We hire out lifting gear to panel cutters and dry-lining suppliers, and we keep and repair the machines ourselves. We need a vacuum lifter that hangs on a hoist and carries one porous board lying flat.

1. Lift 400 kg: MDF, OSB, chipboard and gypsum board, 1,100 x 700 mm to 4,100 x 2,100 mm, from 12.5 mm thick. These boards leak over their whole face.
2. At the vacuum where it signals "safe to lift", it must hold twice the rated load.
3. If the mains fail, sound an alarm within 0.5 s and for at least 20 s, and hold the rated load for at least 2 s so that people can step clear.
4. Let go of a board within 5 s of the command. One hand, or a knock, must never release it.
5. It hangs on a DIN 15401 hook that needs a 52 mm eye. The hoists are rated at 500 kg, so own mass is 100 kg at most. From hook seat to board, 600 mm at most.
6. The operator steers from the board's long side. The grips must adjust by at least 1 m in height, stay where they are left, and be at least 900 mm out from the hook's line over the lower half of that range. They must take 250 N sideways, and up or down at the ends of travel.
7. Empty, it must hang within 5 degrees of level.
8. Supply: 400 V three-phase, 16 A, IEC 60309. The hoist's 48 V ten-pole control lead plugs into the lifter, and the hoist must be worked from the grips.
9. Dusty indoor halls, IP54.
10. Our fitters must be able to change seals and filter with hand tools.
11. 150 a year, at a purchase price of no more than €7,000.

# The design

**What the board asks of the air**

1. **Loads.** The rated load is 400 x 9.81 = 3.92 kN. I plan the lifter at 80 kg; adding up its groups gives an estimated 87 kg, so the hook carries 487 x 9.81 = 4.8 kN.

2. **One large plate.** Four round pads of 320 mm would fit the smallest board and give 0.32 m². They need 122 mbar for the load and 244 mbar for twice the load, almost all that a 260 mbar blower can give. A single box of 1,000 x 675 mm leaves 960 x 635 mm inside its inner seal, or 0.61 m². The load then needs 64 mbar.

3. **A blower, because the leak never stops.** A vane pump gives deeper vacuum than this needs, and less flow for its power. I buy a 1.5 kW side-channel blower: 168 m³/h open, 260 mbar, IP54. A relief valve opens at 200 mbar, so an airtight board or a blocked filter cannot overload it at suction.

4. **Two seals.** An NBR skirt reaches 59 mm beyond the box for large boards. A soft 20 x 15 mm strip inside it seals boards smaller than the skirt. A one-piece moulded skirt needs a mould over a metre long, which 150 a year at this price do not carry. Four mitred lengths of extruded profile do the job, held by clamp bars and 36 screws.

5. **Ribs at 180 mm.** At 200 mbar a 12.5 mm board between ribs sees about 0.02 x 180² / 10 = 65 N·mm per mm of width, or 2.5 MPa, since it runs on over several ribs. Gypsum board breaks at about 6 MPa along its length but 2.4 MPa across, so for pieces cut crosswise a closer rib pitch or a lower relief setting has to be worked out. The same six ribs stiffen the 2.5 mm deck. Two of them stand under the feet that carry the hook load.

**Holding on when the mains fail**

6. **A flywheel instead of a tank.** At an assumed leak of 100 m³/h, 2 s let in 56 litres. A tank falling from 200 to 64 mbar would need about 410 litres to take that. A steel wheel of 220 mm on the blower's second shaft end weighs 7.8 kg and stores ½ x 0.055 x 297² = 2.4 kJ. I estimate 3 s of holding. At the motor's 12 N·m starting torque the wheel alone takes 0.055 x 297 / 12 = 1.4 s to run up.

7. **An alarm with its own battery.** A phase monitor drops within 0.2 s and puts a 12 V battery on the horn. The horn also sounds at each pick until the vacuum reaches 140 mbar.

**Letting go on purpose only**

8. **A reversing valve.** Switching the blower off would release late, because the flywheel coasts. One acetal plug in an aluminium block swaps suction for blowing in a quarter turn. At 200 mbar across its whole side, friction is 0.02 x 79.4 x 68 x 0.3 x 40 mm = 1.3 N·m, against 3 N·m from the gearmotor. The worm locks, so the valve stays on suction without power.

9. **Two hands.** Two guarded buttons, 280 mm apart, feed a two-hand relay. They must be pressed within 0.5 s of each other and held through 1.5 s of horn. At 160 mm apart, the way from one to the other over the arm would be only about 220 mm, where ISO 13851 asks for 260 mm.

**Hanging low and level**

10. **The arch straddles the motor.** The blower's casing reaches 485 mm above the skirt's lip. An arch over it would stand at least 60 mm higher than one round the slimmer motor, whose opening ends at 424 mm. The arch is one 10 mm S355 plate. Taken as a free beam between feet 540 mm apart, it sees 2.4 kN x 270 mm = 648 N·m at the eye, or 44 MPa in the net section.

11. **Balance by position.** Valve and filter stand behind the arch and balance the handle and the switch box. The blower's place on its two runners sets the rest.

**A handle that stays put**

12. **Friction instead of a gas spring.** A gas spring is another wear part to buy, and a plain one does not lock a height. Disc springs press two linings with 2.8 kN: 2 x 2,800 x 0.0217 x 0.29 = 35 N·m, against an estimated 29 N·m of weight.

13. **An aluminium arm.** The 50 x 30 x 3 mm tube weighs 1.2 kg. In steel it would add 10.5 N·m about the pivot, more than the linings hold.

14. **The 250 N push.** Sideways, the arm sees 250 x 0.884 = 221 N·m at its earth-screw hole, about 60 MPa; 6061 beside a weld yields at about 110 MPa. At the pivot, 249 N·m over cheeks 60 mm apart is 4.1 kN each. With 17 mm from cheek to bush that bends the M12 bolt to about 415 MPa, against 940 MPa for class 10.9.

**Power and signals**

15. The switch box hangs on a sheet stand beside the arch, with its glands facing down. The handle's cable runs inside the arm, with a slack loop at the pivot. The hoist pendant is strapped to the handle, and its cable ends in a socket on the arch. Two 45 mm hoses join the blower to the valve, one of them through a steel pipe beside the blower.

**Making, at 150 a year**

- Suction box, ribs, rail, arch, feet and cheeks: laser-cut steel, folded where needed, MAG-welded and powder-coated, except where the friction linings run.
- Stand and control box: laser-cut, folded aluminium. Arm: sawn tube with laser-cut plates, TIG-welded.
- Flywheel: turned C45 with a broached keyway, then balanced.
- Valve: sawn and bored block, turned and milled plug, laser-cut lid.
- Filter cover and flywheel guard: spun, which needs only a mandrel.
- Pipe and handle: bent tube.
- Bought: blower, actuator, hoses, switchgear, pendant, seals and filter.

**Assembly and service**

1. Weld the box with its duct, ribs, bars, rail and pipe; leak-test and coat it.
2. Fit skirt, clamp bars and inner seal from below.
3. Push the rubber sleeve back on the pipe, lower the valve in, and draw the sleeve over its tail. Fit the filter from above.
4. Set the blower, with flywheel and guard, on four rubber mounts.
5. Lower the arch over the motor and fit eight M10 bolts; then the hoses.
6. Bolt on the wired switch box, hang the arm, set its friction, and fit the stop bushes.
7. Check rotation, alarm, two-hand release and proof load.

The filter comes out under one star knob. The skirt's screws lie under the inner seal, so that strip is peeled off first and renewed with the skirt.

**Check against the brief**

- 400 kg and board sizes: 64 mbar needed, to be tested on each board type. Gypsum board cut crosswise may crack at 200 mbar, as point 5 shows. A 700 mm board leaves only 12.5 mm each side of the box, so it must be centred. A 4,100 mm board overhangs by 1.55 m at each end, and thin ones will droop; whether they then crack or peel off the seal has to be worked out.
- Twice the load at "safe": met at the nominal 140 mbar, 2.17 times; not shown for the switch's spread. On the clear opening, 125 mbar would hold only 1.94 times the load, 3% too little; counted to the middle of the seal, 2.04. The vacuum switch closes at 140 mbar, so that even one that closes 10 mbar low keeps to twice the load: 1.94 x 130 / 125 = 2.02. It must be ordered to close, and to reopen, above 129 mbar. The leakiest boards may never silence the horn: on a straight line between its ratings the blower draws 168 x (1 - 140 / 260) = 78 m³/h at 140 mbar. The 100 m³/h assumed above would need a larger one, so each board's leak must be measured first.
- Mains failure: alarm within 0.2 s and for half a minute by design; holding about 3 s is an estimate. To be tested.
- Release: 1.5 s of horn and 1 s of valve travel; time to let go to be tested. The buttons are placed for two hands: 280 - 2 x 9.9 = 260 mm lie clear between their caps, as much as ISO 13851 asks. A knock on them releases nothing, as the caps lie 5 mm deep and both must be held for 1.5 s. The one-hand rule is missed at the main switch: one hand can turn it off, and the board then drops after about 3 s of horn. It needs a sprung cover that one hand must hold open while the other turns the knob; its hinge and spring have to be worked out, and whether one hand can still do both is to be tested. The knob is grey, as it is no emergency stop. Nothing senses whether the board is set down; the buyer is still to be asked if it must.
- Eye: met, 52 mm. Hook seat to board: met, 508 - 6 = 502 mm of 600 mm.
- Mass: 87 kg at the higher estimate, within 100 kg; to be weighed.
- Grip height: met on the handle's cross-bar, whose middle runs from 102 to 1,347 mm above the board. Reach: met there, at least 978 mm in the lower half; at the top it falls to about 540 mm. Both are missed at the handle's raised ends, which lean back: they move through only 0.92 m and come to within about 810 mm of the hook's line in the lower half. The handle must sit more upright on the arm; its angle has to be worked out, and the linings' margin with it, since the pendant moves outward.
- Grips stay put: the margin is 20% and shrinks as linings wear, so the nut must be reset. To be tested.
- 250 N: arm and pivot bolt hold by calculation; handle, cheeks, arch, stops and welds to be tested.
- Level when empty: estimated 3.3 degrees, plus up to 0.7 from cables. To be tested. Raising the handle while the empty unit hangs tips it by about 13 degrees, so set the height with the plate down.
- Supply and hoist control: met, with a 400 V 16 A IEC 60309 inlet for a 3 A motor (18 A for 2 s at its start), a ten-pole 48 V socket and the pendant on the handle. The pendant's stop halts the hoist only, since stopping the blower would drop the board.
- IP54: blower, box and buttons are rated for it; inlet, hoist socket, horn, actuator and vacuum switch must be ordered to it. To be tested.
- Hand-tool service: met for filter and seals, with a star knob and a 3 mm hex key.
- Price: not costed, so €7,000 is not shown; that has to be done before release. Cut and folded sheet, the extruded skirt, the friction pivot and the bought blower serve it.

**Not yet in the model**

- Switch cover: no machine lifts a board before it has one.
- More upright handle: a trial machine can run without it, the series cannot.
- Closer ribs or a lower relief setting: no machine lifts gypsum board cut crosswise before it has one of them.

design.py (build123d, millimetres) builds the pieces and their assembly, and ends with product, the parts list, where each made piece names the folder of its shop programs. Its other words: bodies: what moves as one, the first standing still; joins: how the copies of a body hold; joints: a tree, each at 0 in the pose drawn; holds_by: the pair that keeps a setting, or hand, or load; stops: copies that meet at the end of a range; cables: drawn only; order: each copy with the way it comes from, and how far; show: about six seconds of the product at work; stands: false if it is held, hung or bolted down; mounted: what a wall, door or bench holds; carries: the load of its use; yearly: how many are made in a year; spec: the ratings, loads, sizes and flows of such a product; drives: what moves each axis; tools: tool points with their payload. Part 1 of 3:

FILE: design.py
"""Hoist-hung vacuum lifter for porous boards, 400 kg: one suction plate, flywheel blower, reversing valve, swinging handle."""
from itertools import accumulate
from math import cos, radians, sin, tan

from build123d import *


# Suction box and what is welded into it
PLATE_L, PLATE_W, RIM_H, DECK_Z = 1000, 675, 50, 74
SHEET_T, SHEET_R, CORNER_GAP = 2.5, 2.5, 0.25
RIM_Z = DECK_Z - RIM_H
INNER_L, INNER_W = PLATE_L - 2 * SHEET_T, PLATE_W - 2 * SHEET_T
BAR_W, BAR_T = 15, 5
LONG_BAR, SHORT_BAR = INNER_L, INNER_W - 2 * BAR_W
SKIRT_PITCH, LONG_SCREWS, SHORT_SCREWS = 94, 11, 7
SKIRT_T, SKIRT_TIP, SKIRT_ROOT, SKIRT_SLOPE, SKIRT_GRIP = 3, 1.5, 20, 20, 20
SKIRT_BITE = 0.6  # the wall's edge stands proud of the rim bars and squeezes the skirt by 20 %
SKIRT_Z = RIM_Z + SKIRT_BITE - SKIRT_T
SKIRT_REACH = SKIRT_Z / tan(radians(SKIRT_SLOPE))
SUCTION_Z = 6  # the board's face: it lifts the skirt's free lip by this much and squeezes the inner seal by 29 %
SPONGE_H, SINK_D = 15, 11.2  # the inner seal, for boards smaller than the skirt, and the ISO 10642 heads under it
RIBS, RIB_SPACING, RIB_FOOT, RIB_STEP, RIB_Z, EDGE_WEB = 6, 180, 610, 34, SUCTION_Z + 3, 11  # one under each foot of the arch; 200 mbar bend a 12.5 mm board by 2.5 MPa
RIB_WINDOW, RIB_WINDOW_Z, RIB_PITCH, RIB_WINDOWS = 34, 43, 68, 5
RAIL_L, RAIL_W, RAIL_H = 980, 130, 16
RAIL_Z = DECK_Z + RAIL_H
PAD_W, PAD_L, PAD_T = 30, 110, 10
BOSS_D = 30
SOCKET_D, SOCKET_H, TAPPING_D = 22, 20, 8
SWITCH_AT, GAUGE_TAP_AT = (228, -105), (250, 120)  # vacuum switch, and the gauge's tapping
G_QUARTER, G_QUARTER_PITCH = 13.157, 1.337  # ISO 228 G1/4
G_RELIEF, G_RELIEF_PITCH = 26.441, 1.814  # ISO 228 G3/4
G_PORT, G_PORT_PITCH = 47.803, 2.309  # ISO 228 G1 1/2
STUD_FLANGE_D, STUD_FLANGE, STUD_L, CLIP_T, CLIP_REACH = 13, 2, 10, 0.8, 7  # M5 weld studs and their cable clips
CLEAR = {4: 4.5, 5: 5.5, 6: 6.6, 8: 9, 10: 11}  # ISO 273 medium

# Lifting arch
ARCH_T, ARCH_TOP, ARCH_HALF, ARCH_KNEE, ARCH_SHOULDER, ARCH_R = 10, 530, 326, 170, 222, 130
OPENING_TOP, OPENING_HALF, OPENING_SHOULDER, OPENING_R = 424, 208, 168, 85
EYE_D, EYE_Z = 52, 482  # for a DIN 15401 hook
FOOT_L, FOOT_W, FOOT_T, FOOT_X = 136, 110, 8, 270
FOOT_BOLTS = (76, 76)
ARCH_Z = RAIL_Z + FOOT_T
GUSSET, GUSSET_WALL, GUSSET_H = 20, 2, 88
STAND_BOLTS = ((182, 450), (227, 447), (288, 250))
HOIST_AT, HOIST_SCREWS = (-200, 418), 62
INLET_AT, INLET_SCREWS = (-236, 305), 70

# Handle pivot
PIVOT_Y, PIVOT_Z, PIVOT_D, PIVOT_HOLE = -78, 487, 12, 12.1
CHEEK_L, CHEEK_H, CHEEK_T, CHEEK_X, CHEEK_Z = 135, 70, 6, 27, 449
ARM_DROOP, ARM_HIGHEST = 23, 60  # below level on its rest, and above level
ARM_SWING = ARM_DROOP + ARM_HIGHEST
STOP_RADIUS, STOP_D, STOP_L, STOP_SLOT = 42, 20, 11, 20.8
SIDE_T, SIDE_R, SIDE_TONGUE, SIDE_TONGUE_H, LOBE = 6, 46, 55, 38, 45
SLEEVE_D, SLEEVE_BORE, SLEEVE_HOLE, WELD_CHAMFER = 20, 14, 20.5, 2
FRICTION_D, FRICTION_T = 60, 6
SPRING_T, SPRING_CONE, PIVOT_WASHER_T = 1.5, 0.15, 5  # the disc springs as set, from a free cone of 0.55
SPRING_PAIR = 2 * (SPRING_T + SPRING_CONE)

# Arm and handle
ARM_W, ARM_H, ARM_WALL, ARM_R, ARM_L, ARM_TAIL, END_T = 30, 50, 3, 1, 970, 22, 4
SLEEVE_L = ARM_W + 2 * SIDE_T
GROMMET_D, GROMMET_Y, EARTH_Y, RIVET_HOLE = 12, (-95, -660), -110, 7
HANDLE_D, HANDLE_WALL, HANDLE_RISE, HANDLE_TILT = 28, 4, 10, 29
SADDLE_T, SADDLE_NECK, SADDLE_WRAP = 5, 6, (60, -110)
HANDLE_Y = -ARM_L - END_T - SADDLE_NECK - HANDLE_D / 2
HANDLE_RUNS, HANDLE_BENDS, HANDLE_RADII, HANDLE_TWIST = (26, 167, 44, 87), (8, 138, 35), (700, 70, 70), 107  # from the middle outward
HOLDER_W, HOLDER_D, HOLDER_WALL, HOLDER_BELOW, HOLDER_ABOVE, HOLDER_TURN = 35, 20, 3, 85, 130, 24
STAY_D, STAY_AT, STAY_HEIGHT = 8, (-ARM_L, 18), -72
PENDANT_X, PENDANT_BACK, STRAP_BAND = -22, -HANDLE_D / 2 - HOLDER_WALL, 16
STOP_BUTTON_AT, HOIST_BUTTONS = (0, -60, 82), (40, -70, 36)
CONTROL_L, CONTROL_W, CONTROL_H, CONTROL_T, CONTROL_R = 324, 94, 72, 2, 2
CONTROL_Y, CONTROL_Z, CONTROL_TILT = -844, -62, 15
LEDGE_W, LEDGE_T, LEDGE_L, PANEL_SCREWS, PANEL_PITCH = 10, 8, CONTROL_L - 2 * CONTROL_T - 1, 6, 60
LEDGE_Y = (CONTROL_W - LEDGE_W) / 2 - CONTROL_T
GASKET_T, GASKET_SET, GASKET_W = 2, 1.7, 13  # squeezed 15 %
BUTTON_HOLE, BUTTON_L, STROKE = 22.5, 40, 4  # IEC 60947-5-1 22 mm
BUTTONS = {"left release": (-140, 14), "right release": (140, 14), "grip": (48, -18)}  # 260 clear between the release caps, so that one hand cannot span them
COLLAR_H, LAMP_AT = 16, (-48, -18)  # the release buttons lie 5 deep in guard collars
CONTROL_GLAND = (-42, -48)
ALU_T, ALU_R = 4, 5
HANGER_FRONT, HANGER_BACK, HANGER_SCREW_X, HANGER_SCREW_Y = -833, -742, -5, (-818, -757)
HANGER_FOOT, HANGER_FROM, HANGER_TO, HANGER_FOOT_X, HANGER_FOOT_Z = 32, -6, -48, 33, (-16, -38)
CLINCH_HOLE = {4: 5.4, 5: 6.4}

# Blower and flywheel
AXIS_Z, FEET_Z, PORT_Z, PORT_X, PORT_Y = 306, 110, 170, 45, -200
BLOWER_Y = 20  # its place on the runners balances the handle, so that the empty unit hangs level
BLOWER_BOLT_Y, BLOWER_FOOT_T = (-130, -10), 12
RUNNER_BOLT_Y, PORT_FACE = [BLOWER_Y + y for y in BLOWER_BOLT_Y], BLOWER_Y + PORT_Y
MOUNT_X, MOUNT_Y, MOUNT_H, MOUNT_STUDS = 110, (-165, 140), 15, (10, 23)  # either side of the centre of mass, which the flywheel draws back to y = 43
RUNNER_W, RUNNER_T, RUNNER_END = 30, 10, 15
RUNNER_Z = FEET_Z - RUNNER_T
BOSS_H = RUNNER_Z - MOUNT_H - DECK_Z
LID_Y, SHAFT_D, SEAT_Y = 128, 20, 134
FLY_D, FLY_T, FLY_RECESS, FLY_WEB, KEY, KEY_L, KEYWAY = 220, 36, 170, 20, 6, 16, 12.8  # DIN 6885 keyway
GUARD_D, GUARD_H, GUARD_T, GUARD_R, GUARD_FLANGE, GUARD_PCD = 232, 50, 1.5, 5, 280, 262

# Hoses, pipe and reversing valve
HOSE_D, HOSE_ROOT, HOSE_BORE, HOSE_PITCH, CUFF = 55, 52, 45, 10, 34
ELBOW_RISE, ELBOW_NECK, INLET_ELBOW = 40, 34, 42
PIPE_D, PIPE_WALL, PIPE_R, PIPE_X, PIPE_Z, PIPE_FRONT = 45, 2, 90, 160, 130, -215
POST, POST_WALL, POST_H, FRONT_POST_Y, BACK_POST_X = 30, 2, 62, -160, 40
VALVE_AT, VALVE, VALVE_H, VALVE_BORE, VALVE_FLOOR, VALVE_PORT, VALVE_SCREWS = (-180, 230), 110, 81, 80, 12, 40, 84
VALVE_PAD_T, VALVE_LID_T, DECK_PORT = 10, 8, 56
SPIGOT_D, SPIGOT_H, SPIGOT_PLAY, PILOT_D, PILOT_H, PILOT_PLAY = 46, 4, 0.6, 30, 3, 0.3  # the body in its pad, and the actuator in the lid
DOWELS, DOWEL_D, DOWEL_L, DOWEL_SEAT, DOWEL_HOLE = ((28, 47), (-24, -47)), 5, 16, 9, 5.1  # they let the lid on one way only
SEAL_BORE, SEAL_CORD, SEAL_GROOVE_D, SEAL_GROOVE_W, SEAL_GROOVE_H = 50, 3, 51, 4, 2.3  # O-ring, stretched 2 % so that it stays in, and squeezed 23 %
VALVE_Z = DECK_Z + VALVE_PAD_T
PLUG_D, PLUG_H, PLUG_DEPTH, PLUG_DISC, PLUG_FLAT, WINDOW_D, WINDOW_WAY = 79.4, 68, 55, 10, 24, 38, 225  # the exhaust's heat swells it by 0.3
SPINDLE_D, SPINDLE_H, SPINDLE_FLAT, SPINDLE_FLAT_L = 16, 24, 5.5, 14
PIN_D, PIN_HOLE, PIN_L, PIN_SEAT, PIN_RADIUS, PIN_SLOT, SWING = 6, 5.9, 16, 8, 30, 6.4, 90
ACTUATOR_SCREWS, SOCKET_PLAY = (92, 44), 0.15
TAIL_HEX, PIPE_GAP, TEE_L, TEE_BRANCH, RELIEF_Y, RELIEF_PORT = 10, 4, 50, 42, 30, 21
PIPE_END = VALVE_AT[0] + VALVE / 2 + TAIL_HEX + CUFF + PIPE_GAP

# Filter: dusty air rises through slots in the deck, passes the cartridge inward, and reaches the valve by a duct under the deck
FILTER_AT, FILTER_D, FILTER_BORE, FILTER_H, FILTER_CAP, PLEATS = (-390, VALVE_AT[1]), 140, 81, 160, 5, 90  # 0.7 m2 of paper
SLOT_R, SLOT_W, SLOT_ARC, SLOT_PITCH, SLOTS = 77, 10, 42, 58, 5
FILTER_RING, FILTER_RING_WALL, FILTER_RING_H = 80, 2, 12
COVER_D, COVER_T, COVER_R, COVER_FLANGE = 170, 1.5, 3, 198
COVER_GASKET_T, COVER_GASKET_SET, COVER_GASKET_W = 5, 3.5, 10  # squeezed 30 % when the cover meets its post
COVER_H = FILTER_H - COVER_GASKET_SET
DUCT_W, DUCT_H, DUCT_T, DUCT_PLAY = 70, 25, 1.5, 1
DUCT_L = VALVE_AT[0] - FILTER_AT[0] + DUCT_W
FILTER_POST_D, FILTER_POST_L, FILTER_THREAD = 14, FILTER_H + SHEET_T + DUCT_H - DUCT_T, 18

# Stand and switch box
STAND_X, STAND_Z, ROOF_L = (333, 542), (168, 561), 130
STAND_TAB = ((333, 494), (316, 494), (316, 472), (165, 472), (165, 432), (205, 400), (255, 168))  # a lug for the box's upper left screw, then behind the arch
GAUGE_AT, GAUGE_D = (280, 453), 63
STAND_EARTH = (300, 390)
BOX_AT, BOX_W, BOX_H, BASE_D, BOX_D, BOX_WALL, BOX_NOTCH, BOX_SCREW_INSET = (420, 352), 198, 276, 80, 130, 3, 26, 8
BOX_SCREWS = (BOX_W - 2 * BOX_SCREW_INSET, BOX_H - 2 * BOX_SCREW_INSET)
MAIN_SWITCH_AT, HORN_AT = (-3, 87), (-25, 45)
SWITCH_PLATE_T, SWITCH_SCREWS, STEM_D, STEM_L, SWITCH_SHAFT = 8, (48, 48), 14, 20, 6  # the handle's screws from inside the lid, and its coupling
BREATHER_AT, GLAND_HOLE = (-75, 58), 16.5
GLANDS = ((-28, 60), (18, 60), (60, 60), (-5, 28), (39, 28))
MOUNT_PLATE, MOUNT_PLATE_T, MOUNT_PLATE_Z, MOUNT_PLATE_SCREWS = (160, 246), 2, 9, (144, 226)
DIN_Y, DIN_L, DIN_SCREWS, DIN_GAP = 72, 160, 136, 0.5  # EN 60715 TS 35
SWITCHGEAR = {"Earth terminals": (12, 56, 36, 46, 2), "Phase monitor": (17.5, 90, 44, 65, 3), "Two-hand relay": (22.5, 90, 70, 100, 4),  # width, height, shoulder, depth, terminals in a row
              "Main switch block": (45, 90, 50, 76, 3), "Power supply": (40, 90, 88, 104, 4), "Fuse holder": (18, 66, 48, 70, 2)}
BATTERY, BATTERY_Y, STRAP_T, STRAP_W, STRAP_FOOT, STRAP_TAB = (97, 52, 43), -12, 1, 25, 16, 10
STRAP_PLAY, FOAM_T, BATTERY_Z = 0.4, 3, 2  # the strap presses the battery a third into its foam
STRAP_SCREWS = BATTERY[0] + 2 * STRAP_T + STRAP_FOOT + 2
BOARD, BOARD_T, BOARD_Y, BOARD_SCREWS, STANDOFF_H, STANDOFF_D = (130, 60), 1.6, -76, (120, 50), 8, 4.2
TERMINAL_X, TERMINAL_Y = (-47, -33, 36, 10, 22, 48, -17), -23  # supply, battery, vacuum switch, horn, switchgear, handle, valve

UP = (Align.CENTER, Align.CENTER, Align.MIN)
DOWN = (Align.CENTER, Align.CENTER, Align.MAX)
CUT = Mode.SUBTRACT


def polar(radius, angle):
    return Vector(radius * cos(radians(angle)), radius * sin(radians(angle)))


def grid(across, along):
    return [(sx * across / 2, sy * along / 2) for sx in (-1, 1) for sy in (-1, 1)]


def row(count, pitch):
    return [(k - (count - 1) / 2) * pitch for k in range(count)]


def outline(points, plane=Plane.XY):
    """A sketch from corners (u, v) or (u, v, radius)."""
    with BuildSketch() as sketch:
        with BuildLine():
            Polyline(*[p[:2] for p in points], close=True)
        make_face()
        for u, v, *radius in points:
            if radius:
                fillet(sketch.vertices().sort_by_distance((u, v, 0))[0], radius[0])
    face = sketch.sketch.face()
    return plane * (face if face.normal_at().Z > 0 else -face)


def strip(points, t, r, plane=Plane.XY):
    """The section of a sheet that is folded square: its middle line through points, t thick, r inside each bend."""
    p = [Vector(*q) for q in points]
    ways = [(b - a).normalized() for a, b in zip(p, p[1:])]
    sides = []
    for side in (1, -1):
        across = [Vector(-w.Y, w.X) * (side * t / 2) for w in ways]
        bends = [(*tuple(q + a + b)[:2], r if u.cross(w).Z * side > 0 else r + t) for q, a, b, u, w in zip(p[1:], across, across[1:], ways, ways[1:])]
        sides.append([tuple(p[0] + across[0])[:2], *bends, tuple(p[-1] + across[-1])[:2]])
    return outline(sides[0] + sides[1][::-1], plane)


def discs(d, points=((0, 0),), plane=Plane.XY, bore=0):
    with BuildSketch(plane) as sketch:
        with Locations(*points):
            Circle(d / 2)
            if bore:
                Circle(bore / 2, mode=CUT)
    return sketch.sketch


def oblong(w, h, r=0, at=(0, 0), plane=Plane.XY):
    with BuildSketch(plane) as sketch:
        with Locations(at):
            RectangleRounded(w, h, r) if r else Rectangle(w, h)
    return sketch.sketch


def hexagon(across, plane=Plane.XY, sides=6):
    with BuildSketch(plane) as sketch:
        RegularPolygon(across / 2, sides, major_radius=False)
    return sketch.sketch


def level(z):
    return Plane.XY.offset(z)


def upright(y):
    """The plane across the blower's axis, looking toward the handle: u = x, v = z."""
    return Plane.XZ.offset(-y)


def turned(points):
    return outline(points, Plane.XZ)


def through(sketch):
    extrude(sketch, amount=200, both=True, mode=CUT)


# ---------------------------------------------------------------- suction plate

def tray(length, width, depth, t, r):
    """A pan on z = 0 with four walls folded up."""
    with BuildPart() as part:  # the welds that fill each corner's gap and bend relief are not drawn
        extrude(strip([(-(width - t) / 2, depth), (-(width - t) / 2, t / 2), ((width - t) / 2, t / 2), ((width - t) / 2, depth)], t, r, Plane.YZ), amount=length / 2 - r - t, both=True)
        extrude(strip([(-(length - t) / 2, depth), (-(length - t) / 2, t / 2), ((length - t) / 2, t / 2), ((length - t) / 2, depth)], t, r, Plane.XZ), amount=width / 2 - r - t, both=True)
        for side in (-1, 1):
            extrude(oblong(length, t, at=(0, side * (width - t) / 2), plane=level(r + t)), amount=depth - r - t)
            extrude(oblong(t, width - 2 * t - 2 * CORNER_GAP, at=(side * (length - t) / 2, 0), plane=level(r + t)), amount=depth - r - t)
    return part.part


def make_suction_box():
    with BuildPart() as part:
        add(mirror(tray(PLATE_L, PLATE_W, RIM_H, SHEET_T, SHEET_R), Plane.XY, mode=Mode.PRIVATE))
        through(discs(DECK_PORT, [VALVE_AT, FILTER_AT]))  # wider than the pad's port, for a seam that shuts off the pad's screw holes
        for k in row(SLOTS, SLOT_PITCH):  # round the cartridge, clear of the duct
            through(Pos(*FILTER_AT) * stop_slot(SLOT_R, SLOT_W, SLOT_W, 180 + k - SLOT_ARC / 2, SLOT_ARC))
        through(discs(TAPPING_D, [SWITCH_AT, GAUGE_TAP_AT]))
    return part.part


def make_rib():
    end, top, nose = INNER_W / 2, DECK_Z - SHEET_T, 2 * SHEET_R
    half = [(RIB_FOOT / 2, RIB_Z), (RIB_FOOT / 2, RIB_STEP, 3), (end, RIB_STEP), (end, top - nose), (end - nose, top)]
    with BuildPart() as part:
        extrude(outline(half + [(-u, *rest) for u, *rest in half[::-1]]), amount=SHEET_T)
        through(discs(RIB_WINDOW, [(u, RIB_WINDOW_Z) for u in row(RIB_WINDOWS, RIB_PITCH)]))
        for side in (-1, 1):  # the duct passes through one of these notches, and air through the others
            through(oblong(DUCT_W + 2 * DUCT_PLAY, 2 * (DUCT_H + DUCT_PLAY), 4, (side * VALVE_AT[1], top)))
    return part.part


def make_edge_strip():
    half = [(5, SUCTION_Z, 2), (3.5, RIB_Z + EDGE_WEB), (SHEET_T / 2, RIB_Z + EDGE_WEB), (SHEET_T / 2, RIB_Z)]
    with BuildPart() as part:
        extrude(outline(half + [(-u, *rest) for u, *rest in half[::-1]], Plane.XZ), amount=RIB_FOOT / 2, both=True)
    return part.part


def drilled_bar(length, width, screws, d, sunk=False):
    holes = [(x, 0) for x in row(screws, SKIRT_PITCH)]
    with BuildPart() as part:
        Box(length, width, BAR_T, align=UP)
        through(discs(d, holes))
        if sunk:
            with Locations(*holes):
                Cone(SINK_D / 2, 0, SINK_D / 2, align=UP, mode=CUT)
    return part.part


def make_long_rim_bar():
    return drilled_bar(LONG_BAR, BAR_W, LONG_SCREWS, 5)


def make_short_rim_bar():
    return drilled_bar(SHORT_BAR, BAR_W, SHORT_SCREWS, 5)


def make_long_clamp_bar():
    return drilled_bar(PLATE_L, SKIRT_GRIP, LONG_SCREWS, CLEAR[5], sunk=True)


def make_short_clamp_bar():
    return drilled_bar(PLATE_W - 2 * SKIRT_GRIP - 1, SKIRT_GRIP, SHORT_SCREWS, CLEAR[5], sunk=True)


def skirt_section():
    """The extruded profile, free: u = 0 is the rim's outer face, v = 0 the underside of its foot; the lip slopes out and down, and tapers beyond its root."""
    knee, tip = Vector(SKIRT_T * tan(radians(SKIRT_SLOPE / 2)), SKIRT_T), Vector(SKIRT_REACH, -SKIRT_Z)
    lip = [tip, tip + polar(SKIRT_TIP, 90 - SKIRT_SLOPE), knee + polar(SKIRT_ROOT, -SKIRT_SLOPE), knee]
    return [(-SKIRT_GRIP, 0), (0, 0), *[(p.X, p.Y) for p in lip], (-SKIRT_GRIP, SKIRT_T)]


def skirt(length, screws):
    """A length of the profile, mitred so that its whole section meets the next one's."""
    with BuildPart() as part:
        extrude(outline(skirt_section(), Plane.YZ), amount=length, both=True)
        for side in (-1, 1):
            split(bisect_by=Plane((side * length / 2, 0, 0), z_dir=(-side, 1, 0)), keep=Keep.TOP)
        through(discs(CLEAR[5], [(x, -SHEET_T - BAR_W / 2) for x in row(screws, SKIRT_PITCH)]))
    return part.part


def make_long_skirt():
    return skirt(PLATE_L, LONG_SCREWS)


def make_short_skirt():
    return skirt(PLATE_W, SHORT_SCREWS)


def inner_seal(length):
    with BuildPart() as part:
        Box(length, SKIRT_GRIP, SPONGE_H, align=DOWN)
    return part.part


def foot_bolts():
    return [(side * FOOT_X + x, y) for side in (-1, 1) for x, y in grid(*FOOT_BOLTS)]


def make_rail():
    y, z = (RAIL_W - SHEET_T) / 2, RAIL_H - SHEET_T / 2
    with BuildPart() as part:
        extrude(strip([(-y, 0), (-y, z), (y, z), (y, 0)], SHEET_T, SHEET_R, Plane.YZ), amount=RAIL_L / 2, both=True)
        through(discs(CLEAR[10], foot_bolts()))
    return part.part


def make_tapped_pad():
    with BuildPart() as part:
        Box(PAD_W, PAD_L, PAD_T, align=DOWN)
        through(discs(10, [(0, y) for y in row(2, FOOT_BOLTS[1])]))
    return part.part


def bush(d, bore, length, edge=0.5):
    with BuildPart() as part:
        revolve(turned([(bore / 2, 0), (d / 2 - edge, 0), (d / 2, edge), (d / 2, length - edge), (d / 2 - edge, length), (bore / 2, length)]), Axis.Z)
    return part.part


def make_mount_boss():
    return bush(BOSS_D, 8, BOSS_H)


def make_filter_post():
    with BuildPart() as part:
        Cylinder(FILTER_POST_D / 2, FILTER_POST_L, align=DOWN)
        revolve(turned([(0, 0), (4, 0), (4, -FILTER_THREAD), (3.4, -FILTER_THREAD), (3.4, -FILTER_THREAD - 5), (0, -FILTER_THREAD - 7)]), Axis.Z, mode=CUT)  # M8
    return part.part


def make_filter_duct():
    return tray(DUCT_L, DUCT_W, DUCT_H, DUCT_T, DUCT_T)


def make_filter_ring():
    return ring(FILTER_RING, FILTER_RING - 2 * FILTER_RING_WALL, FILTER_RING_H)


def make_tapping_socket():
    return bush(SOCKET_D, G_QUARTER, SOCKET_H)


def make_relief_valve():
    """It lets air into the blower's inlet when the board or a blocked filter lets none through, which keeps the blower within its rating."""
    with BuildPart() as part:
        extrude(discs(G_RELIEF), amount=-16)
        extrude(hexagon(36), amount=12)
        revolve(turned([(0, 12), (18, 12), (18, 72, 3), (0, 72)]), Axis.Z)
        extrude(discs(RELIEF_PORT, plane=level(-16)), amount=26, mode=CUT)
        with BuildSketch(level(20)):
            with PolarLocations(18, 8):
                Rectangle(6, 6)
        extrude(amount=20, mode=CUT)
    return part.part


def valve_plate(t, port, hole):
    with BuildPart() as part:
        extrude(oblong(VALVE, VALVE, 3), amount=t)
        through(discs(port))
        through(discs(hole, grid(VALVE_SCREWS, VALVE_SCREWS)))
    return part.part


def make_valve_pad():
    return valve_plate(VALVE_PAD_T, SPIGOT_D + SPIGOT_PLAY, 8)


def make_valve_seal():
    with BuildPart() as part:
        Torus((SEAL_BORE + SEAL_CORD) / 2, SEAL_CORD / 2)
    return part.part


def make_pressure_pipe():
    with BuildPart() as part:
        with BuildLine() as path:
            FilletPolyline((0, 0), (0, VALVE_AT[1] - PIPE_FRONT), (PIPE_END - PIPE_X, VALVE_AT[1] - PIPE_FRONT), radius=PIPE_R)
        sweep(discs(PIPE_D, plane=Plane.XZ, bore=PIPE_D - 2 * PIPE_WALL), path.line)
    return part.part


def square_tube(size, wall, length):
    with BuildPart() as part:
        extrude(oblong(size, size, 2 * wall), amount=length)
        through(oblong(size - 2 * wall, size - 2 * wall, wall))
    return part.part


def make_pipe_post():
    return square_tube(POST, POST_WALL, POST_H)


def tube_plug(w, h, wall, r, head=2):
    with BuildPart() as part:
        extrude(oblong(w, h, r), amount=head)
        extrude(oblong(w - 2 * wall + 0.08, h - 2 * wall + 0.08, 2), amount=-9)
        extrude(oblong(w - 2 * wall - 3, h - 2 * wall - 3, 1), amount=-9, mode=CUT)
    return part.part


def make_filter_cartridge():
    """Open at both ends, so that it works either way up."""
    with BuildPart() as part:
        for z in (0, FILTER_H - FILTER_CAP):
            extrude(discs(FILTER_D, plane=level(z), bore=FILTER_BORE), amount=FILTER_CAP)
        with BuildSketch(level(FILTER_CAP)):
            for inset, mode in ((0, Mode.ADD), (3, CUT)):
                Polygon(*[polar((FILTER_BORE / 2 + 4 if k % 2 else FILTER_D / 2 - 0.5) - inset, k * 180 / PLEATS) for k in range(2 * PLEATS)], align=None, mode=mode)
        extrude(amount=FILTER_H - 2 * FILTER_CAP)
    return part.part


def spun_pot(d, depth, t, r, flange, hole, holes):
    """Drawn as it lies on the mandrel: z = 0 is the inside of its floor."""
    with BuildPart() as part:
        revolve(strip([(0, -t / 2), ((d + t) / 2, -t / 2), ((d + t) / 2, depth - t / 2), (flange / 2, depth - t / 2)], t, r, Plane.XZ), Axis.Z)
        through(discs(hole, holes))
    return part.part


def make_filter_cover():
    return spun_pot(COVER_D, COVER_H, COVER_T, COVER_R, COVER_FLANGE, CLEAR[8], [(0, 0)])


def make_filter_gasket():
    return ring(COVER_FLANGE, COVER_FLANGE - 2 * COVER_GASKET_W, COVER_GASKET_T)


def make_filter_screw():
    with BuildPart() as part:
        revolve(turned([(0, 0), (18, 0), (18, 2), (10, 4), (10, 14), (25, 16), (25, 28, 4), (0, 28)]), Axis.Z)
        extrude(discs(16, [polar(28, 60 * k) for k in range(6)], level(10)), amount=20, mode=CUT)
        revolve(shank(8, 16), Axis.Z)
    return part.part


# ---------------------------------------------------------------- lifting arch

def arch_taps():
    return [(HOIST_AT[0] + x, HOIST_AT[1]) for x in row(2, HOIST_SCREWS)] + [(INLET_AT[0], INLET_AT[1] + z) for z in row(2, INLET_SCREWS)]


def make_lifting_arch():
    outer = [(ARCH_HALF, ARCH_Z), (ARCH_HALF, ARCH_KNEE, ARCH_R), (ARCH_SHOULDER, ARCH_TOP, ARCH_R)]
    inner = [(OPENING_SHOULDER, OPENING_TOP, OPENING_R), (OPENING_HALF, ARCH_Z)]
    left = [(-u, *rest) for u, *rest in (inner + outer)[::-1]]
    with BuildPart() as part:
        extrude(outline(inner + outer + left), amount=ARCH_T)
        through(discs(EYE_D, [(0, EYE_Z)]))
        through(discs(CLEAR[8], STAND_BOLTS))
        through(discs(5, arch_taps()))
    return part.part


def make_arch_foot():
    with BuildPart() as part:
        extrude(oblong(FOOT_L, FOOT_W, 6), amount=FOOT_T)
        through(discs(CLEAR[10], grid(*FOOT_BOLTS)))
    return part.part


def make_gusset_post():
    return square_tube(GUSSET, GUSSET_WALL, GUSSET_H)


def make_cheek():
    """Drawn about the pivot; u runs toward the arch."""
    back, low = -ARCH_T / 2 - PIVOT_Y, CHEEK_Z - PIVOT_Z
    with BuildPart() as part:
        extrude(outline([(back, low), (back, low + CHEEK_H), (back - CHEEK_L + 30, low + CHEEK_H, 20), (back - CHEEK_L, low + CHEEK_H - 14, 5), (back - CHEEK_L, low, 3)]), amount=CHEEK_T)
        through(discs(PIVOT_HOLE))
        through(discs(CLEAR[10], [polar(STOP_RADIUS, ARM_DROOP)]))
    return part.part


def make_stop_bush():
    return bush(STOP_D, 10, STOP_L)


# ---------------------------------------------------------------- arm and handle

def make_arm():
    with BuildPart() as part:
        extrude(oblong(ARM_W, ARM_H, ARM_R, plane=upright(ARM_TAIL)), amount=ARM_TAIL + ARM_L)
        extrude(oblong(ARM_W - 2 * ARM_WALL, ARM_H - 2 * ARM_WALL, plane=upright(ARM_TAIL)), amount=ARM_TAIL + ARM_L, mode=CUT)
        through(discs(SLEEVE_HOLE, plane=Plane.YZ))
        extrude(discs(GROMMET_D, [(0, y) for y in GROMMET_Y]), amount=-ARM_H, mode=CUT)
        extrude(discs(RIVET_HOLE, [(HANGER_SCREW_X, y) for y in HANGER_SCREW_Y]), amount=-ARM_H, mode=CUT)  # for rivet nuts
        extrude(discs(RIVET_HOLE, [(EARTH_Y, 0)], Plane.YZ), amount=-ARM_W, mode=CUT)  # earth point
    return part.part


def stop_slot(radius, width, pin, start, swing):
    """A curved slot whose round ends stop a pin after exactly its swing."""
    short = (width - pin) / 2 / radians(radius)
    with BuildSketch() as sketch:
        SlotArc(Edge.make_circle(radius, start_angle=start + short, end_angle=start + swing - short), width)
    return sketch.sketch


def make_side_plate():
    """The stop bush runs between its two lobes and beds in their round flanks."""
    tongue = SIDE_TONGUE_H / 2
    with BuildPart() as part:
        with BuildSketch() as sketch:
            with BuildLine():
                rim = CenterArc((0, 0), SIDE_R, -LOBE, ARM_SWING + 2 * LOBE)
                Polyline(rim @ 1, (-SIDE_TONGUE, tongue), (-SIDE_TONGUE, -tongue), rim @ 0)
            make_face()
            fillet(sketch.vertices().group_by(Axis.X)[0], 5)
        extrude(amount=SIDE_T)
        through(stop_slot(STOP_RADIUS, STOP_SLOT, STOP_D, 0, ARM_SWING))
        through(discs(SLEEVE_D + 0.3))
    return part.part


def make_pivot_sleeve():
    return bush(SLEEVE_D, SLEEVE_BORE, SLEEVE_L, WELD_CHAMFER)


def make_end_plate():
    with BuildPart() as part:
        extrude(oblong(ARM_W, ARM_H, ARM_R), amount=END_T)
    return part.part


def make_handle_saddle():
    """Drawn about the handle's axis; u runs toward the pivot. The pair takes the twist of a hand on one grip."""
    back, r = HANDLE_D / 2 + SADDLE_NECK, HANDLE_D / 2 + 0.15
    top, bottom = ARM_H / 2 - HANDLE_RISE, -ARM_H / 2 - HANDLE_RISE
    upper, lower = (polar(r, angle) for angle in SADDLE_WRAP)
    with BuildPart() as part:
        with BuildSketch() as sketch:
            with BuildLine():
                Polyline(upper, (upper.X, top), (back, top), (back, bottom), (HANDLE_D / 2, bottom), (lower.X, lower.Y - 8), lower)
                ThreePointArc(lower, (r, 0), upper)
            make_face()
            fillet(sketch.vertices().sort_by(Axis.X)[:2].sort_by(Axis.Y)[0], 4)
        extrude(amount=SADDLE_T)
    return part.part


def handle_half():
    """The right half of the handle's middle line, and the point and direction at its tip."""
    at, ahead, toward, edges = Vector(), Vector(1, 0, 0), Vector(0, 1, 0), []
    for run, angle, radius, twist in zip(HANDLE_RUNS, (*HANDLE_BENDS, 0), (*HANDLE_RADII, 0), (0, 0, HANDLE_TWIST, 0)):
        edges.append(Edge.make_line(at, at + ahead * run))
        at += ahead * run
        if angle:
            toward = toward.rotate(Axis((0, 0, 0), ahead), twist)
            centre, axis = at + toward * radius, Axis((0, 0, 0), ahead.cross(toward))
            edges.append(Edge.make_three_point_arc(*(centre - toward.rotate(axis, a) * radius for a in (0, angle / 2, angle))))
            ahead, toward = ahead.rotate(axis, angle), toward.rotate(axis, angle)
            at = centre - toward * radius
    return edges, at, ahead


def make_handle():
    with BuildPart() as part:
        sweep(discs(HANDLE_D, plane=Plane.YZ, bore=HANDLE_D - 2 * HANDLE_WALL), Wire(handle_half()[0]))
        mirror(about=Plane.YZ)
    return part.part


def make_handle_plug():
    ribs = HANDLE_D / 2 - HANDLE_WALL + 0.04
    with BuildPart() as part:
        revolve(turned([(0, 0), (ribs - 2.5, 0), (ribs - 2.5, -10), (ribs, -10), (ribs, 0), (HANDLE_D / 2, 0), (HANDLE_D / 2, 3, 2), (0, 3)]), Axis.Z)
    return part.part


def make_pendant_holder():
    with BuildPart() as part:
        extrude(oblong(HOLDER_W, HOLDER_D, at=(0, HOLDER_D / 2), plane=level(-HOLDER_BELOW)), amount=HOLDER_BELOW + HOLDER_ABOVE)
        through(oblong(HOLDER_W - 2 * HOLDER_WALL, HOLDER_D, at=(0, HOLDER_D / 2 + HOLDER_WALL)))
    return part.part


def stay_faces():
    """Where the stay meets the holder's flange and the arm's side, and the way each face looks, in the stay's own frame."""
    stay = Plane(STAY)
    return [(z, stay.to_local_coords(stay.origin + normal)) for z, normal in ((0, way(HOLDER, 1, 0, 0)), ((STAY_FOOT - STAY_TOP).length, way(ARM, -1, 0, 0)))]


def make_stay():
    with BuildPart() as part:
        extrude(discs(STAY_D, plane=level(-2 * STAY_D)), amount=stay_faces()[1][0] + 4 * STAY_D)
        for z, normal in stay_faces():
            split(bisect_by=Plane((0, 0, z), z_dir=normal), keep=Keep.TOP)
    return part.part


def make_control_hanger():
    """A Z between the arm's underside and the back wall of the control housing, in the arm's own frame."""
    x, top, bend = (ARM_W - ALU_T) / 2, -ARM_H / 2, ALU_R + ALU_T
    wall = Plane(CONTROL_ON_ARM * Pos(0, CONTROL_W / 2, 0))
    knee = [tuple(wall.from_local_coords((0, bend, z)))[1:] for z in (HANGER_TO, HANGER_FROM + 10)]
    with BuildPart() as part:
        extrude(strip([(-ARM_W / 2, top - ALU_T / 2), (x, top - ALU_T / 2), (x, top - bend - 1)], ALU_T, ALU_R, upright(HANGER_BACK)), amount=HANGER_BACK - HANGER_FRONT)
        extrude(outline([(HANGER_FRONT, top - bend), (HANGER_BACK, top - bend), (HANGER_BACK, top - bend - 14), *knee, (HANGER_FRONT, top - bend - 10)], Plane.YZ.offset(x - ALU_T / 2)), amount=ALU_T)
        extrude(strip([(x + HANGER_FOOT, ALU_T / 2), (x, ALU_T / 2), (x, bend + 1)], ALU_T, ALU_R, wall.offset(HANGER_TO)), amount=HANGER_FROM - HANGER_TO)
        extrude(discs(CLEAR[5], [(HANGER_SCREW_X, y) for y in HANGER_SCREW_Y], level(top)), amount=-ALU_T, mode=CUT)
        extrude(discs(CLEAR[5], [(HANGER_FOOT_X, z) for z in HANGER_FOOT_Z], Plane(wall.location * Plane.XZ.location)), amount=-ALU_T, mode=CUT)
    return part.part


def panel_screws():
    return [(x, y) for x in row(PANEL_SCREWS, PANEL_PITCH) for y in row(2, 2 * LEDGE_Y)]


def make_control_housing():
    with BuildPart() as part:
        with Locations((0, 0, -CONTROL_H)):
            add(tray(CONTROL_L, CONTROL_W, CONTROL_H, CONTROL_T, CONTROL_R))
        extrude(discs(CLINCH_HOLE[5], [(HANGER_FOOT_X, z) for z in HANGER_FOOT_Z], Plane.XZ), amount=-CONTROL_W, mode=CUT)
        extrude(discs(GLAND_HOLE, [CONTROL_GLAND], Plane.XZ), amount=-CONTROL_W, mode=CUT)
    return part.part


def make_panel_ledge():
    with BuildPart() as part:
        Box(LEDGE_L, LEDGE_W, LEDGE_T, align=DOWN)
        through(discs(4, [(x, 0) for x in row(PANEL_SCREWS, PANEL_PITCH)]))
    return part.part


def make_panel_gasket():
    with BuildPart() as part:
        extrude(oblong(CONTROL_L, CONTROL_W, 1), amount=-GASKET_T)
        through(oblong(CONTROL_L - GASKET_W, CONTROL_W - 2 * GASKET_W, 3))
        through(discs(CLEAR[4], panel_screws()))
    return part.part


def make_control_panel():
    with BuildPart() as part:
        extrude(oblong(CONTROL_L, CONTROL_W, 1), amount=-CONTROL_T)
        through(discs(BUTTON_HOLE, [*BUTTONS.values(), LAMP_AT]))
        through(discs(CLEAR[4], panel_screws()))
    return part.part


def panel_device(*front):
    """A 22 mm button or lamp: its block and threaded neck, and the front given."""
    with BuildPart() as part:
        revolve(turned([(0, -BUTTON_L), (9, -BUTTON_L), (9, -20), (11, -20), (11, 0), *front]), Axis.Z)
    return part.part


def make_button_body():
    return panel_device((16, 0), (16, COLLAR_H), (14, COLLAR_H), (10, 7), (10, 0), (0, 0))


def make_grip_button_body():
    return panel_device((14.5, 0), (14.5, 6), (13.5, 7), (10, 7), (10, 0), (0, 0))


def make_battery_indicator():
    return panel_device((14.5, 0), (14.5, 4), (11, 5), (11, 10, 4), (0, 10))


def make_button_cap():
    with BuildPart() as part:
        revolve(turned([(0, STROKE), (9.9, STROKE), (9.9, 11, 1), (0, 11)]), Axis.Z)
    return part.part


PENDANT_TOP, BOOT_TOP, BOOT_Y, LUG_L = 104, 172, -43, 24
PENDANT_SEAM = ((-43, -52), (-43, -4), (-27, 22), (-27, 48), (-33, 56), (-33, PENDANT_TOP), (0, PENDANT_TOP), (0, -52))  # round its back cover, seen from the side
LUG = Plane(Pos(-14, BOOT_Y - 14, PENDANT_TOP + 10) * Rot(0, 0, 60) * Rot(0, -44, 0) * Rot(0, 0, 20))


def pendant_shell(mode):
    rows = [(-138, 30, -68, -42), (-133, 36, -72, -38), (-8, 40, -70, -30), (4, 46, -72, -28), (26, 84, -81, -20), (46, 88, -81, PENDANT_BACK), (54, 56, -69, PENDANT_BACK), (PENDANT_TOP, 54, -69, PENDANT_BACK)]
    buttons = [(x, HOIST_BUTTONS[2]) for x in row(2, HOIST_BUTTONS[0])]
    with BuildPart() as part:
        loft([oblong(w, back - front, 11, (0, (front + back) / 2), level(z)) for z, w, front, back in rows], ruled=True)
        extrude(discs(31, buttons, upright(HOIST_BUTTONS[1] + 4)), amount=20)  # a collar round each button
        extrude(discs(22, [STOP_BUTTON_AT[::2]], upright(STOP_BUTTON_AT[1])), amount=20, mode=CUT)
        extrude(discs(24, buttons, upright(HOIST_BUTTONS[1])), amount=24, mode=CUT)
        extrude(outline(PENDANT_SEAM, Plane.YZ), amount=60, both=True, mode=mode)
    return part.part


def make_pendant():
    return pendant_shell(CUT)


def make_pendant_cover():
    return pendant_shell(Mode.INTERSECT)


def make_pendant_boot():
    with BuildPart() as part:
        loft([oblong(54, 52, 11, (0, BOOT_Y), level(PENDANT_TOP)), oblong(50, 46, 14, (0, BOOT_Y), level(PENDANT_TOP + 36))], ruled=True)
        with Locations((0, BOOT_Y, PENDANT_TOP + 36)):
            Cone(22, 14, 10, align=UP)
        extrude(discs(34, [(0, BOOT_Y)], level(PENDANT_TOP + 46)), amount=BOOT_TOP - PENDANT_TOP - 46)
        fillet(part.edges().sort_by(Axis.Z)[-1], 8)
        for z in (49, 53, 57):  # ribs on the cable's sleeve
            extrude(discs(37, [(0, BOOT_Y)], level(PENDANT_TOP + z)), amount=2)
        extrude(oblong(20, 14, 4, plane=LUG), amount=LUG_L)
        extrude(discs(14, [(0, BOOT_Y)], level(PENDANT_TOP)), amount=BOOT_TOP, mode=CUT)
    return part.part


def make_strain_hook():
    """The eye and ferrule for the pendant's strain wire, idle while it is strapped to its holder."""
    with BuildPart() as part:
        with BuildLine(Plane.XZ) as path:
            FilletPolyline((-5, 16), (-5, 40), (5, 40), (5, 16), radius=4.9)
        sweep(discs(5, [(-5, 0)], level(16)), path.line)
        extrude(oblong(18, 12, 4), amount=22)
    return part.part


def make_stop_button():
    with BuildPart() as part:
        revolve(turned([(0, STROKE), (10.9, STROKE), (10.9, 20), (19, 22), (19, 29, 3), (0, 32)]), Axis.Z)
    return part.part


def make_hoist_button():
    with BuildPart() as part:
        revolve(turned([(0, STROKE), (11.9, STROKE), (11.9, 17, 3), (0, 18)]), Axis.Z)
    return part.part


def pendant_strap(half, front, tail=0):
    """A band drawn tight round the pendant, the holder and the handle's end."""
    with BuildSketch() as inside:
        add(oblong(2 * half, 30, 11, (PENDANT_X, front + 15)))
        add(oblong(2 * half, 30, 11, (PENDANT_X, PENDANT_BACK - 15 - (14 if tail else 0))))
        add(oblong(HOLDER_W, HOLDER_D, at=(0, PENDANT_BACK + HOLDER_D / 2)))
        Circle(HANDLE_D / 2)
        make_hull()
    with BuildPart() as part:
        extrude(offset(inside.sketch, 1.5, mode=Mode.PRIVATE), amount=STRAP_BAND)
        if tail:
            x, y = PENDANT_X - half, front + 14  # its loose end rises and sticks out
            extrude(oblong(1.5, 14, at=(x - 0.75, y + 7)), amount=2.6 * STRAP_BAND)
            extrude(outline([(x, y + 1), (x - tail / 2, y - tail), (x - tail / 2 - 1.5, y - tail), (x - 1.5, y + 2)], level(1.6 * STRAP_BAND)), amount=STRAP_BAND)
        extrude(inside.sketch, amount=STRAP_BAND, mode=CUT)
    return part.part


# ---------------------------------------------------------------- blower: one bought unit, drawn about its shaft, y = 0 at BLOWER_Y behind the arch

CHANNEL_R, CHANNEL_D, SPLIT_Y, CASING_R = 130, 68, 80, 172


def blower_room():
    """The ring channel, cut off by the stripper between the two ports, and the slot that the impeller runs in."""
    with BuildPart() as part:
        revolve(discs(CHANNEL_D, [(CHANNEL_R, SPLIT_Y)]).rotate(Axis.Y, 99), Axis.Y, 342)
        revolve(outline([(0, 50), (26, 50), (26, SPLIT_Y - 14), (147, SPLIT_Y - 14), (147, SPLIT_Y + 14), (26, SPLIT_Y + 14), (26, 104), (0, 104)]), Axis.Y)
    return part.part


def casing_ribs(points, count=24):
    rib = outline(points, level(-1.5))
    return [rib.rotate(Axis.Y, (k + 0.5) * 360 / count) for k in range(count)]


def make_blower_housing():
    floor, port, ports = FEET_Z - AXIS_Z, PORT_Z - AXIS_Z, [(x, PORT_Z - AXIS_Z) for x in (-PORT_X, PORT_X)]
    with BuildPart() as part:
        revolve(outline([(13, 20), (75, 20), (75, 30), (40, 30), (40, 56), (96, 56), (104, 40, 12), (150, 40, 22), (CASING_R, 64, 10), (CASING_R, SPLIT_Y), (13, SPLIT_Y)]), Axis.Y)
        for rib in casing_ribs([(60, 30), (75, 30), (100, 34), (156, 34), (179, 58), (179, SPLIT_Y), (60, SPLIT_Y)]):
            extrude(rib, amount=3)
        half = [(70, floor + 2), (70, floor + 22), (85, floor + 32), (85, port + 40, 8), (68, port + 56, 8)]
        extrude(outline(half + [(-u, *rest) for u, *rest in half[::-1]], upright(20)), amount=20 - PORT_Y - 10)
        extrude(oblong(2 * PORT_X + 64, 64, 31, (0, port), upright(60)), amount=40)
        extrude(oblong(250, 150, 8, (0, sum(BLOWER_BOLT_Y) / 2), level(floor)), amount=BLOWER_FOOT_T)
        extrude(discs(78, ports, upright(PORT_Y + 10)), amount=10)
        extrude(discs(11, [(side * MOUNT_X, y) for side in (-1, 1) for y in BLOWER_BOLT_Y], level(floor)), amount=BLOWER_FOOT_T, mode=CUT)
        add(blower_room(), mode=CUT)
        extrude(discs(40, ports, upright(70)), amount=60, mode=CUT)
        extrude(discs(68, ports, upright(12)), amount=190, mode=CUT)
        extrude(discs(G_PORT, ports, upright(PORT_Y)), amount=-24, mode=CUT)  # G1 1/2
        extrude(discs(52, plane=upright(20)), amount=-22, mode=CUT)  # seat of the 6205
    return part.part


def make_silencer_lining():
    with BuildPart() as part:
        extrude(discs(68, plane=upright(12), bore=44), amount=190)
    return part.part


def guard_screws():
    return [tuple(polar(GUARD_PCD / 2, 45 + 90 * k))[:2] for k in range(4)]


def make_blower_lid():
    screws = [tuple(polar(CASING_R, 15 + 30 * k))[:2] for k in range(12)]
    with BuildPart() as part:
        revolve(outline([(12.5, SPLIT_Y), (CASING_R, SPLIT_Y), (CASING_R, 106, 16), (150, LID_Y, 12), (100, LID_Y), (88, 100), (34, 100), (30, 116), (12.5, 116)]), Axis.Y)
        for rib in casing_ribs([(165, SPLIT_Y), (179, SPLIT_Y), (179, 100), (165, 110)]):
            extrude(rib, amount=3)
        extrude(discs(14, screws, upright(SPLIT_Y)), amount=-24)
        extrude(discs(9, screws, upright(SPLIT_Y)), amount=-30)
        add(blower_room(), mode=CUT)
        extrude(discs(40, plane=upright(116)), amount=7, mode=CUT)  # seat of the lip seal
        extrude(discs(6, guard_screws(), upright(LID_Y)), amount=12, mode=CUT)
    return part.part


def make_shaft_seal():
    with BuildPart() as part:
        revolve(outline([(12, 110), (14, 109), (20, 109), (20, 116), (18, 116), (18, 111), (14, 111), (13, 115), (12, 115)]), Axis.Y)
    return part.part


def make_impeller():
    with BuildPart() as part:
        half = [(22, 4), (96, 4), (96, 13), (103, 13), (108, 2), (128, 1)]
        revolve(outline([(12, 52), (22, 52), *[(r, SPLIT_Y - y) for r, y in half], *[(r, SPLIT_Y + y) for r, y in half[::-1]], (22, 102), (12, 102)]), Axis.Y)
        with BuildSketch(upright(SPLIT_Y)):
            with PolarLocations(124, 40):
                Rectangle(44, 2)
        extrude(amount=13, both=True)
    return part.part


def make_motor_frame():
    with BuildPart() as part:
        with BuildSketch(upright(20)):
            Circle(67)
            with PolarLocations(70, 32):
                Rectangle(10, 2.5)
        extrude(amount=148)
        extrude(discs(134, plane=upright(20)), amount=162)
        extrude(oblong(88, 74, 6, (-50, 8), Plane.YZ.offset(50)), amount=50)  # terminal box
        extrude(oblong(94, 80, 8, (-50, 8), Plane.YZ.offset(100)), amount=13)
        extrude(oblong(80, 66, 3, (-50, 8), Plane.YZ.offset(72)), amount=37, mode=CUT)
        extrude(discs(20, [(88, -50)], level(-29)), amount=-18)  # its gland
        extrude(discs(10, [(88, -50)], level(-20)), amount=-30, mode=CUT)
        extrude(discs(12, [(-20, 8)], Plane.YZ.offset(50)), amount=25, mode=CUT)
        extrude(discs(124, plane=upright(20)), amount=162, mode=CUT)
    return part.part


def make_terminal_board():
    with BuildPart() as part:
        extrude(oblong(44, 26, 3, (-56, 14), Plane.YZ.offset(72)), amount=10)
        extrude(discs(4, [(y - 56, z + 14) for y in row(3, 14) for z in row(2, 14)], Plane.YZ.offset(82)), amount=12)
    return part.part


def make_motor_stator():
    with BuildPart() as part:
        revolve(outline([(33, -110), (37, -110), (37, -134, 6), (56, -134, 8), (56, -110), (62, -110), (62, -12), (56, -12), (56, 12, 8), (37, 12, 6), (37, -12), (33, -12)]), Axis.Y)
    return part.part


def make_motor_rotor():
    end = SEAT_Y + FLY_WEB - 0.5
    with BuildPart() as part:
        revolve(outline([(0, -188), (10, -188), (10, -140), (15, -140), (15, -110), (22, -110), (22, -120), (31, -120), (32.6, -110), (32.6, -12), (31, -2), (22, -2), (22, -12), (15, -12), (15, 27),
                         (12.5, 27), (12.5, 52), (12, 52), (12, SEAT_Y), (SHAFT_D / 2, SEAT_Y), (SHAFT_D / 2, end - 0.5), (SHAFT_D / 2 - 0.5, end), (4, end), (4, end - 24), (0, end - 24)]), Axis.Y)
        extrude(oblong(KEY, KEY_L, at=(0, SEAT_Y + 1 + KEY_L / 2), plane=level(SHAFT_D / 2 - 3.5)), amount=KEY, mode=CUT)  # DIN 6885 keyseat
    return part.part

def make_end_shield():
    with BuildPart() as part:
        revolve(outline([(23.5, -138), (29, -138), (29, -146), (58, -146), (58, -137), (62, -137), (62, -142), (67, -142), (67, -150, 4), (30, -151), (28, -158), (10.5, -158), (10.5, -155), (19, -155), (19, -154), (23.5, -154)]), Axis.Y)
    return part.part


def make_cooling_fan():
    with BuildPart() as part:
        revolve(outline([(10, -188), (15, -188), (15, -166), (62, -163), (62, -161), (10, -161)]), Axis.Y)
        with BuildSketch(upright(-162)):
            with PolarLocations(38, 9):
                Rectangle(48, 2)
        extrude(amount=24)
    return part.part


def make_fan_cowl():
    mesh = [(u, v) for u in row(8, 15) for v in row(8, 15)]
    with BuildPart() as part:
        revolve(outline([(0, -200), (68, -200, 6), (76.5, -172, 30), (76.5, -120), (75, -120), (75, -172, 29), (66.8, -198.5, 5), (0, -198.5)]), Axis.Y)
        with BuildSketch(upright(-195)):
            with Locations(*mesh):
                RectangleRounded(10.5, 10.5, 2)
            Circle(59, mode=Mode.INTERSECT)
        extrude(amount=6, mode=CUT)
    return part.part


def ring(d, bore, t):
    with BuildPart() as part:
        extrude(discs(d, bore=bore), amount=t)
    return part.part


def make_flywheel():
    r, bore = FLY_D / 2, SHAFT_D / 2
    with BuildPart() as part:
        revolve(turned([(bore, 0.5), (bore + 0.5, 0), (r - 1, 0), (r, 1), (r, FLY_T - 1), (r - 1, FLY_T), (FLY_RECESS / 2, FLY_T), (FLY_RECESS / 2, FLY_WEB, 2), (bore, FLY_WEB)]), Axis.Z)
        through(oblong(KEYWAY, KEY, at=(KEYWAY / 2, 0)))
    return part.part


def make_flywheel_key():
    with BuildPart() as part:
        Box(KEY, KEY, KEY_L, align=UP)
    return part.part


def make_flywheel_guard():
    return spun_pot(GUARD_D, GUARD_H, GUARD_T, GUARD_R, GUARD_FLANGE, CLEAR[6], guard_screws())


def runner_holes():
    return (CLEAR[8], [(0, y) for y in MOUNT_Y]), (CLEAR[10], [(0, y) for y in RUNNER_BOLT_Y])


def make_runner():
    with BuildPart() as part:
        extrude(oblong(RUNNER_W, MOUNT_Y[1] - MOUNT_Y[0] + 2 * RUNNER_END, at=(0, sum(MOUNT_Y) / 2)), amount=RUNNER_T)
        for d, holes in runner_holes():
            through(discs(d, holes))
    return part.part


def make_rubber_mount():
    h, r, (lower, upper) = MOUNT_H, BOSS_D / 2, MOUNT_STUDS
    with BuildPart() as part:
        revolve(turned([(0, -lower), (4, -lower), (4, 0), (r, 0), (r, 2), (r - 1.5, h / 2, 12), (r, h - 2), (r, h), (4, h), (4, h + upper), (0, h + upper)]), Axis.Z)
    return part.part


# ---------------------------------------------------------------- air lines and reversing valve

def make_hose_elbow():
    """G1 1/2 swivel nut down z, a 45 mm tail along x."""
    with BuildPart() as part:
        with BuildLine(Plane.XZ) as path:
            FilletPolyline((0, 0), (0, ELBOW_RISE), (ELBOW_NECK, ELBOW_RISE), radius=28)
        sweep(discs(50), path.line)
        extrude(hexagon(58, sides=8), amount=10)
        extrude(discs(G_PORT), amount=-14)
        tail = Plane.YZ.offset(ELBOW_NECK)
        extrude(discs(HOSE_BORE, [(0, ELBOW_RISE)], tail), amount=CUFF)
        sweep(discs(39), path.line, mode=CUT)
        extrude(discs(39), amount=-14, mode=CUT)
        extrude(discs(39, [(0, ELBOW_RISE)], tail), amount=CUFF, mode=CUT)
    return part.part


def make_hose_tail():
    with BuildPart() as part:
        extrude(hexagon(58, sides=8), amount=TAIL_HEX)
        extrude(discs(G_PORT), amount=-14)
        extrude(discs(HOSE_BORE), amount=TAIL_HEX + CUFF)
        through(discs(39))
    return part.part


def make_relief_tee():
    """A hose tail with a G3/4 branch along y."""
    branch = Plane((0, TEE_BRANCH, RELIEF_Y), z_dir=(0, -1, 0))
    with BuildPart() as part:
        extrude(hexagon(58, sides=8), amount=TAIL_HEX)
        extrude(discs(G_PORT), amount=-14)
        extrude(discs(HOSE_ROOT), amount=TEE_L)
        extrude(discs(HOSE_BORE), amount=TEE_L + CUFF)
        extrude(discs(36, plane=branch), amount=TEE_BRANCH)
        through(discs(39))
        extrude(discs(G_RELIEF, plane=branch), amount=18, mode=CUT)
        extrude(discs(RELIEF_PORT, plane=branch), amount=TEE_BRANCH, mode=CUT)
    return part.part


def make_silencer():
    with BuildPart() as part:
        revolve(turned([(20, -14), (G_PORT / 2, -14), (G_PORT / 2, 0), (32, 0), (32, 44, 4), (0, 44), (0, 41), (28, 41), (28, 6), (20, 3)]), Axis.Z)
        with BuildSketch(level(9)):
            with PolarLocations(30, 16):
                Rectangle(8, 5)
        extrude(amount=28, mode=CUT)
    return part.part


def hose(start, leaves, points, end, arrives):
    """Corrugated between two plain cuffs."""
    start, end, leaves, arrives = (Vector(v) for v in (start, end, leaves, arrives))
    points = [start + leaves * CUFF, *map(Vector, points), end - arrives * CUFF]
    line = Edge.make_spline(points, [leaves, arrives], parameters=[0, *accumulate((b - a).length for a, b in zip(points, points[1:]))], scale=False)
    steps = 3 * round(line.length / HOSE_PITCH) + 2
    stations = [(start, leaves), *[(line @ (k / steps), line % (k / steps)) for k in range(steps + 1)], (end, arrives)]
    planes, side = [], Plane(start, z_dir=leaves).x_dir
    for at, way in stations:
        side = (side - way * side.dot(way)).normalized()
        planes.append(Plane(at, side, way))
    crests = [False, False, *[k % 3 != 1 for k in range(1, steps)], False, False]
    outside = [Wire.make_circle((HOSE_D if crest else HOSE_ROOT) / 2, p) for p, crest in zip(planes, crests)]
    inside = [Wire.make_circle(HOSE_BORE / 2, p) for p in (planes[0], *planes[1:-2:3], *planes[-2:])]
    with BuildPart() as part:
        skins = [face for rings in (outside, inside) for face in Shell.make_loft(rings, ruled=True).faces()]
        add(Solid(Shell(skins + [Face(outside[k], [inside[k]]) for k in (0, -1)])), clean=False)
    return part.part


INLET_WAY = Vector(cos(radians(INLET_ELBOW)), 0, sin(radians(INLET_ELBOW)))
SUCTION_START = Vector(PORT_X, PORT_FACE - ELBOW_RISE, PORT_Z) + INLET_WAY * ELBOW_NECK
SUCTION_END = Vector(VALVE_AT[0], VALVE_AT[1] - VALVE / 2 - TEE_L, PIPE_Z)
PRESSURE_START = Vector(-PORT_X - ELBOW_NECK, PORT_FACE - ELBOW_RISE, PORT_Z)
PRESSURE_END = Vector(PIPE_X, PIPE_FRONT + CUFF, PIPE_Z)


def make_suction_hose():
    way = [(130, -222, 250), (148, -228, 296), (118, -234, 336), (60, -236, 344), (-12, -234, 329), (-100, -224, 301), (-175, -208, 253),
           (-226, -190, 200), (-232, -142, 156), (-196, -80, 136), (-171, -14, 132), (-174, 44, 130)]
    return hose(SUCTION_START, INLET_WAY, way, SUCTION_END, (0, 1, 0))


def make_pressure_hose():
    way = [(-205, -250, 175), (-280, -253, 180), (-332, -271, 165), (-338, -300, 126), (-295, -319, 105), (-230, -322, 103), (-140, -322, 103), (-40, -320, 103), (62, -314, 109), (132, -280, 122)]
    return hose(PRESSURE_START, (-1, 0, 0), way, PRESSURE_END, (0, 1, 0))


def make_hose_clamp():
    with BuildPart() as part:
        extrude(oblong(10, 16, 2, (HOSE_ROOT / 2 + 5, 0)), amount=4.5, both=True)
        extrude(hexagon(7, Plane((HOSE_ROOT / 2 + 5.5, 8, 0), z_dir=(0, 1, 0))), amount=6)
        extrude(discs(HOSE_ROOT + 1.6), amount=4.5, both=True)
        through(discs(HOSE_ROOT))
    return part.part
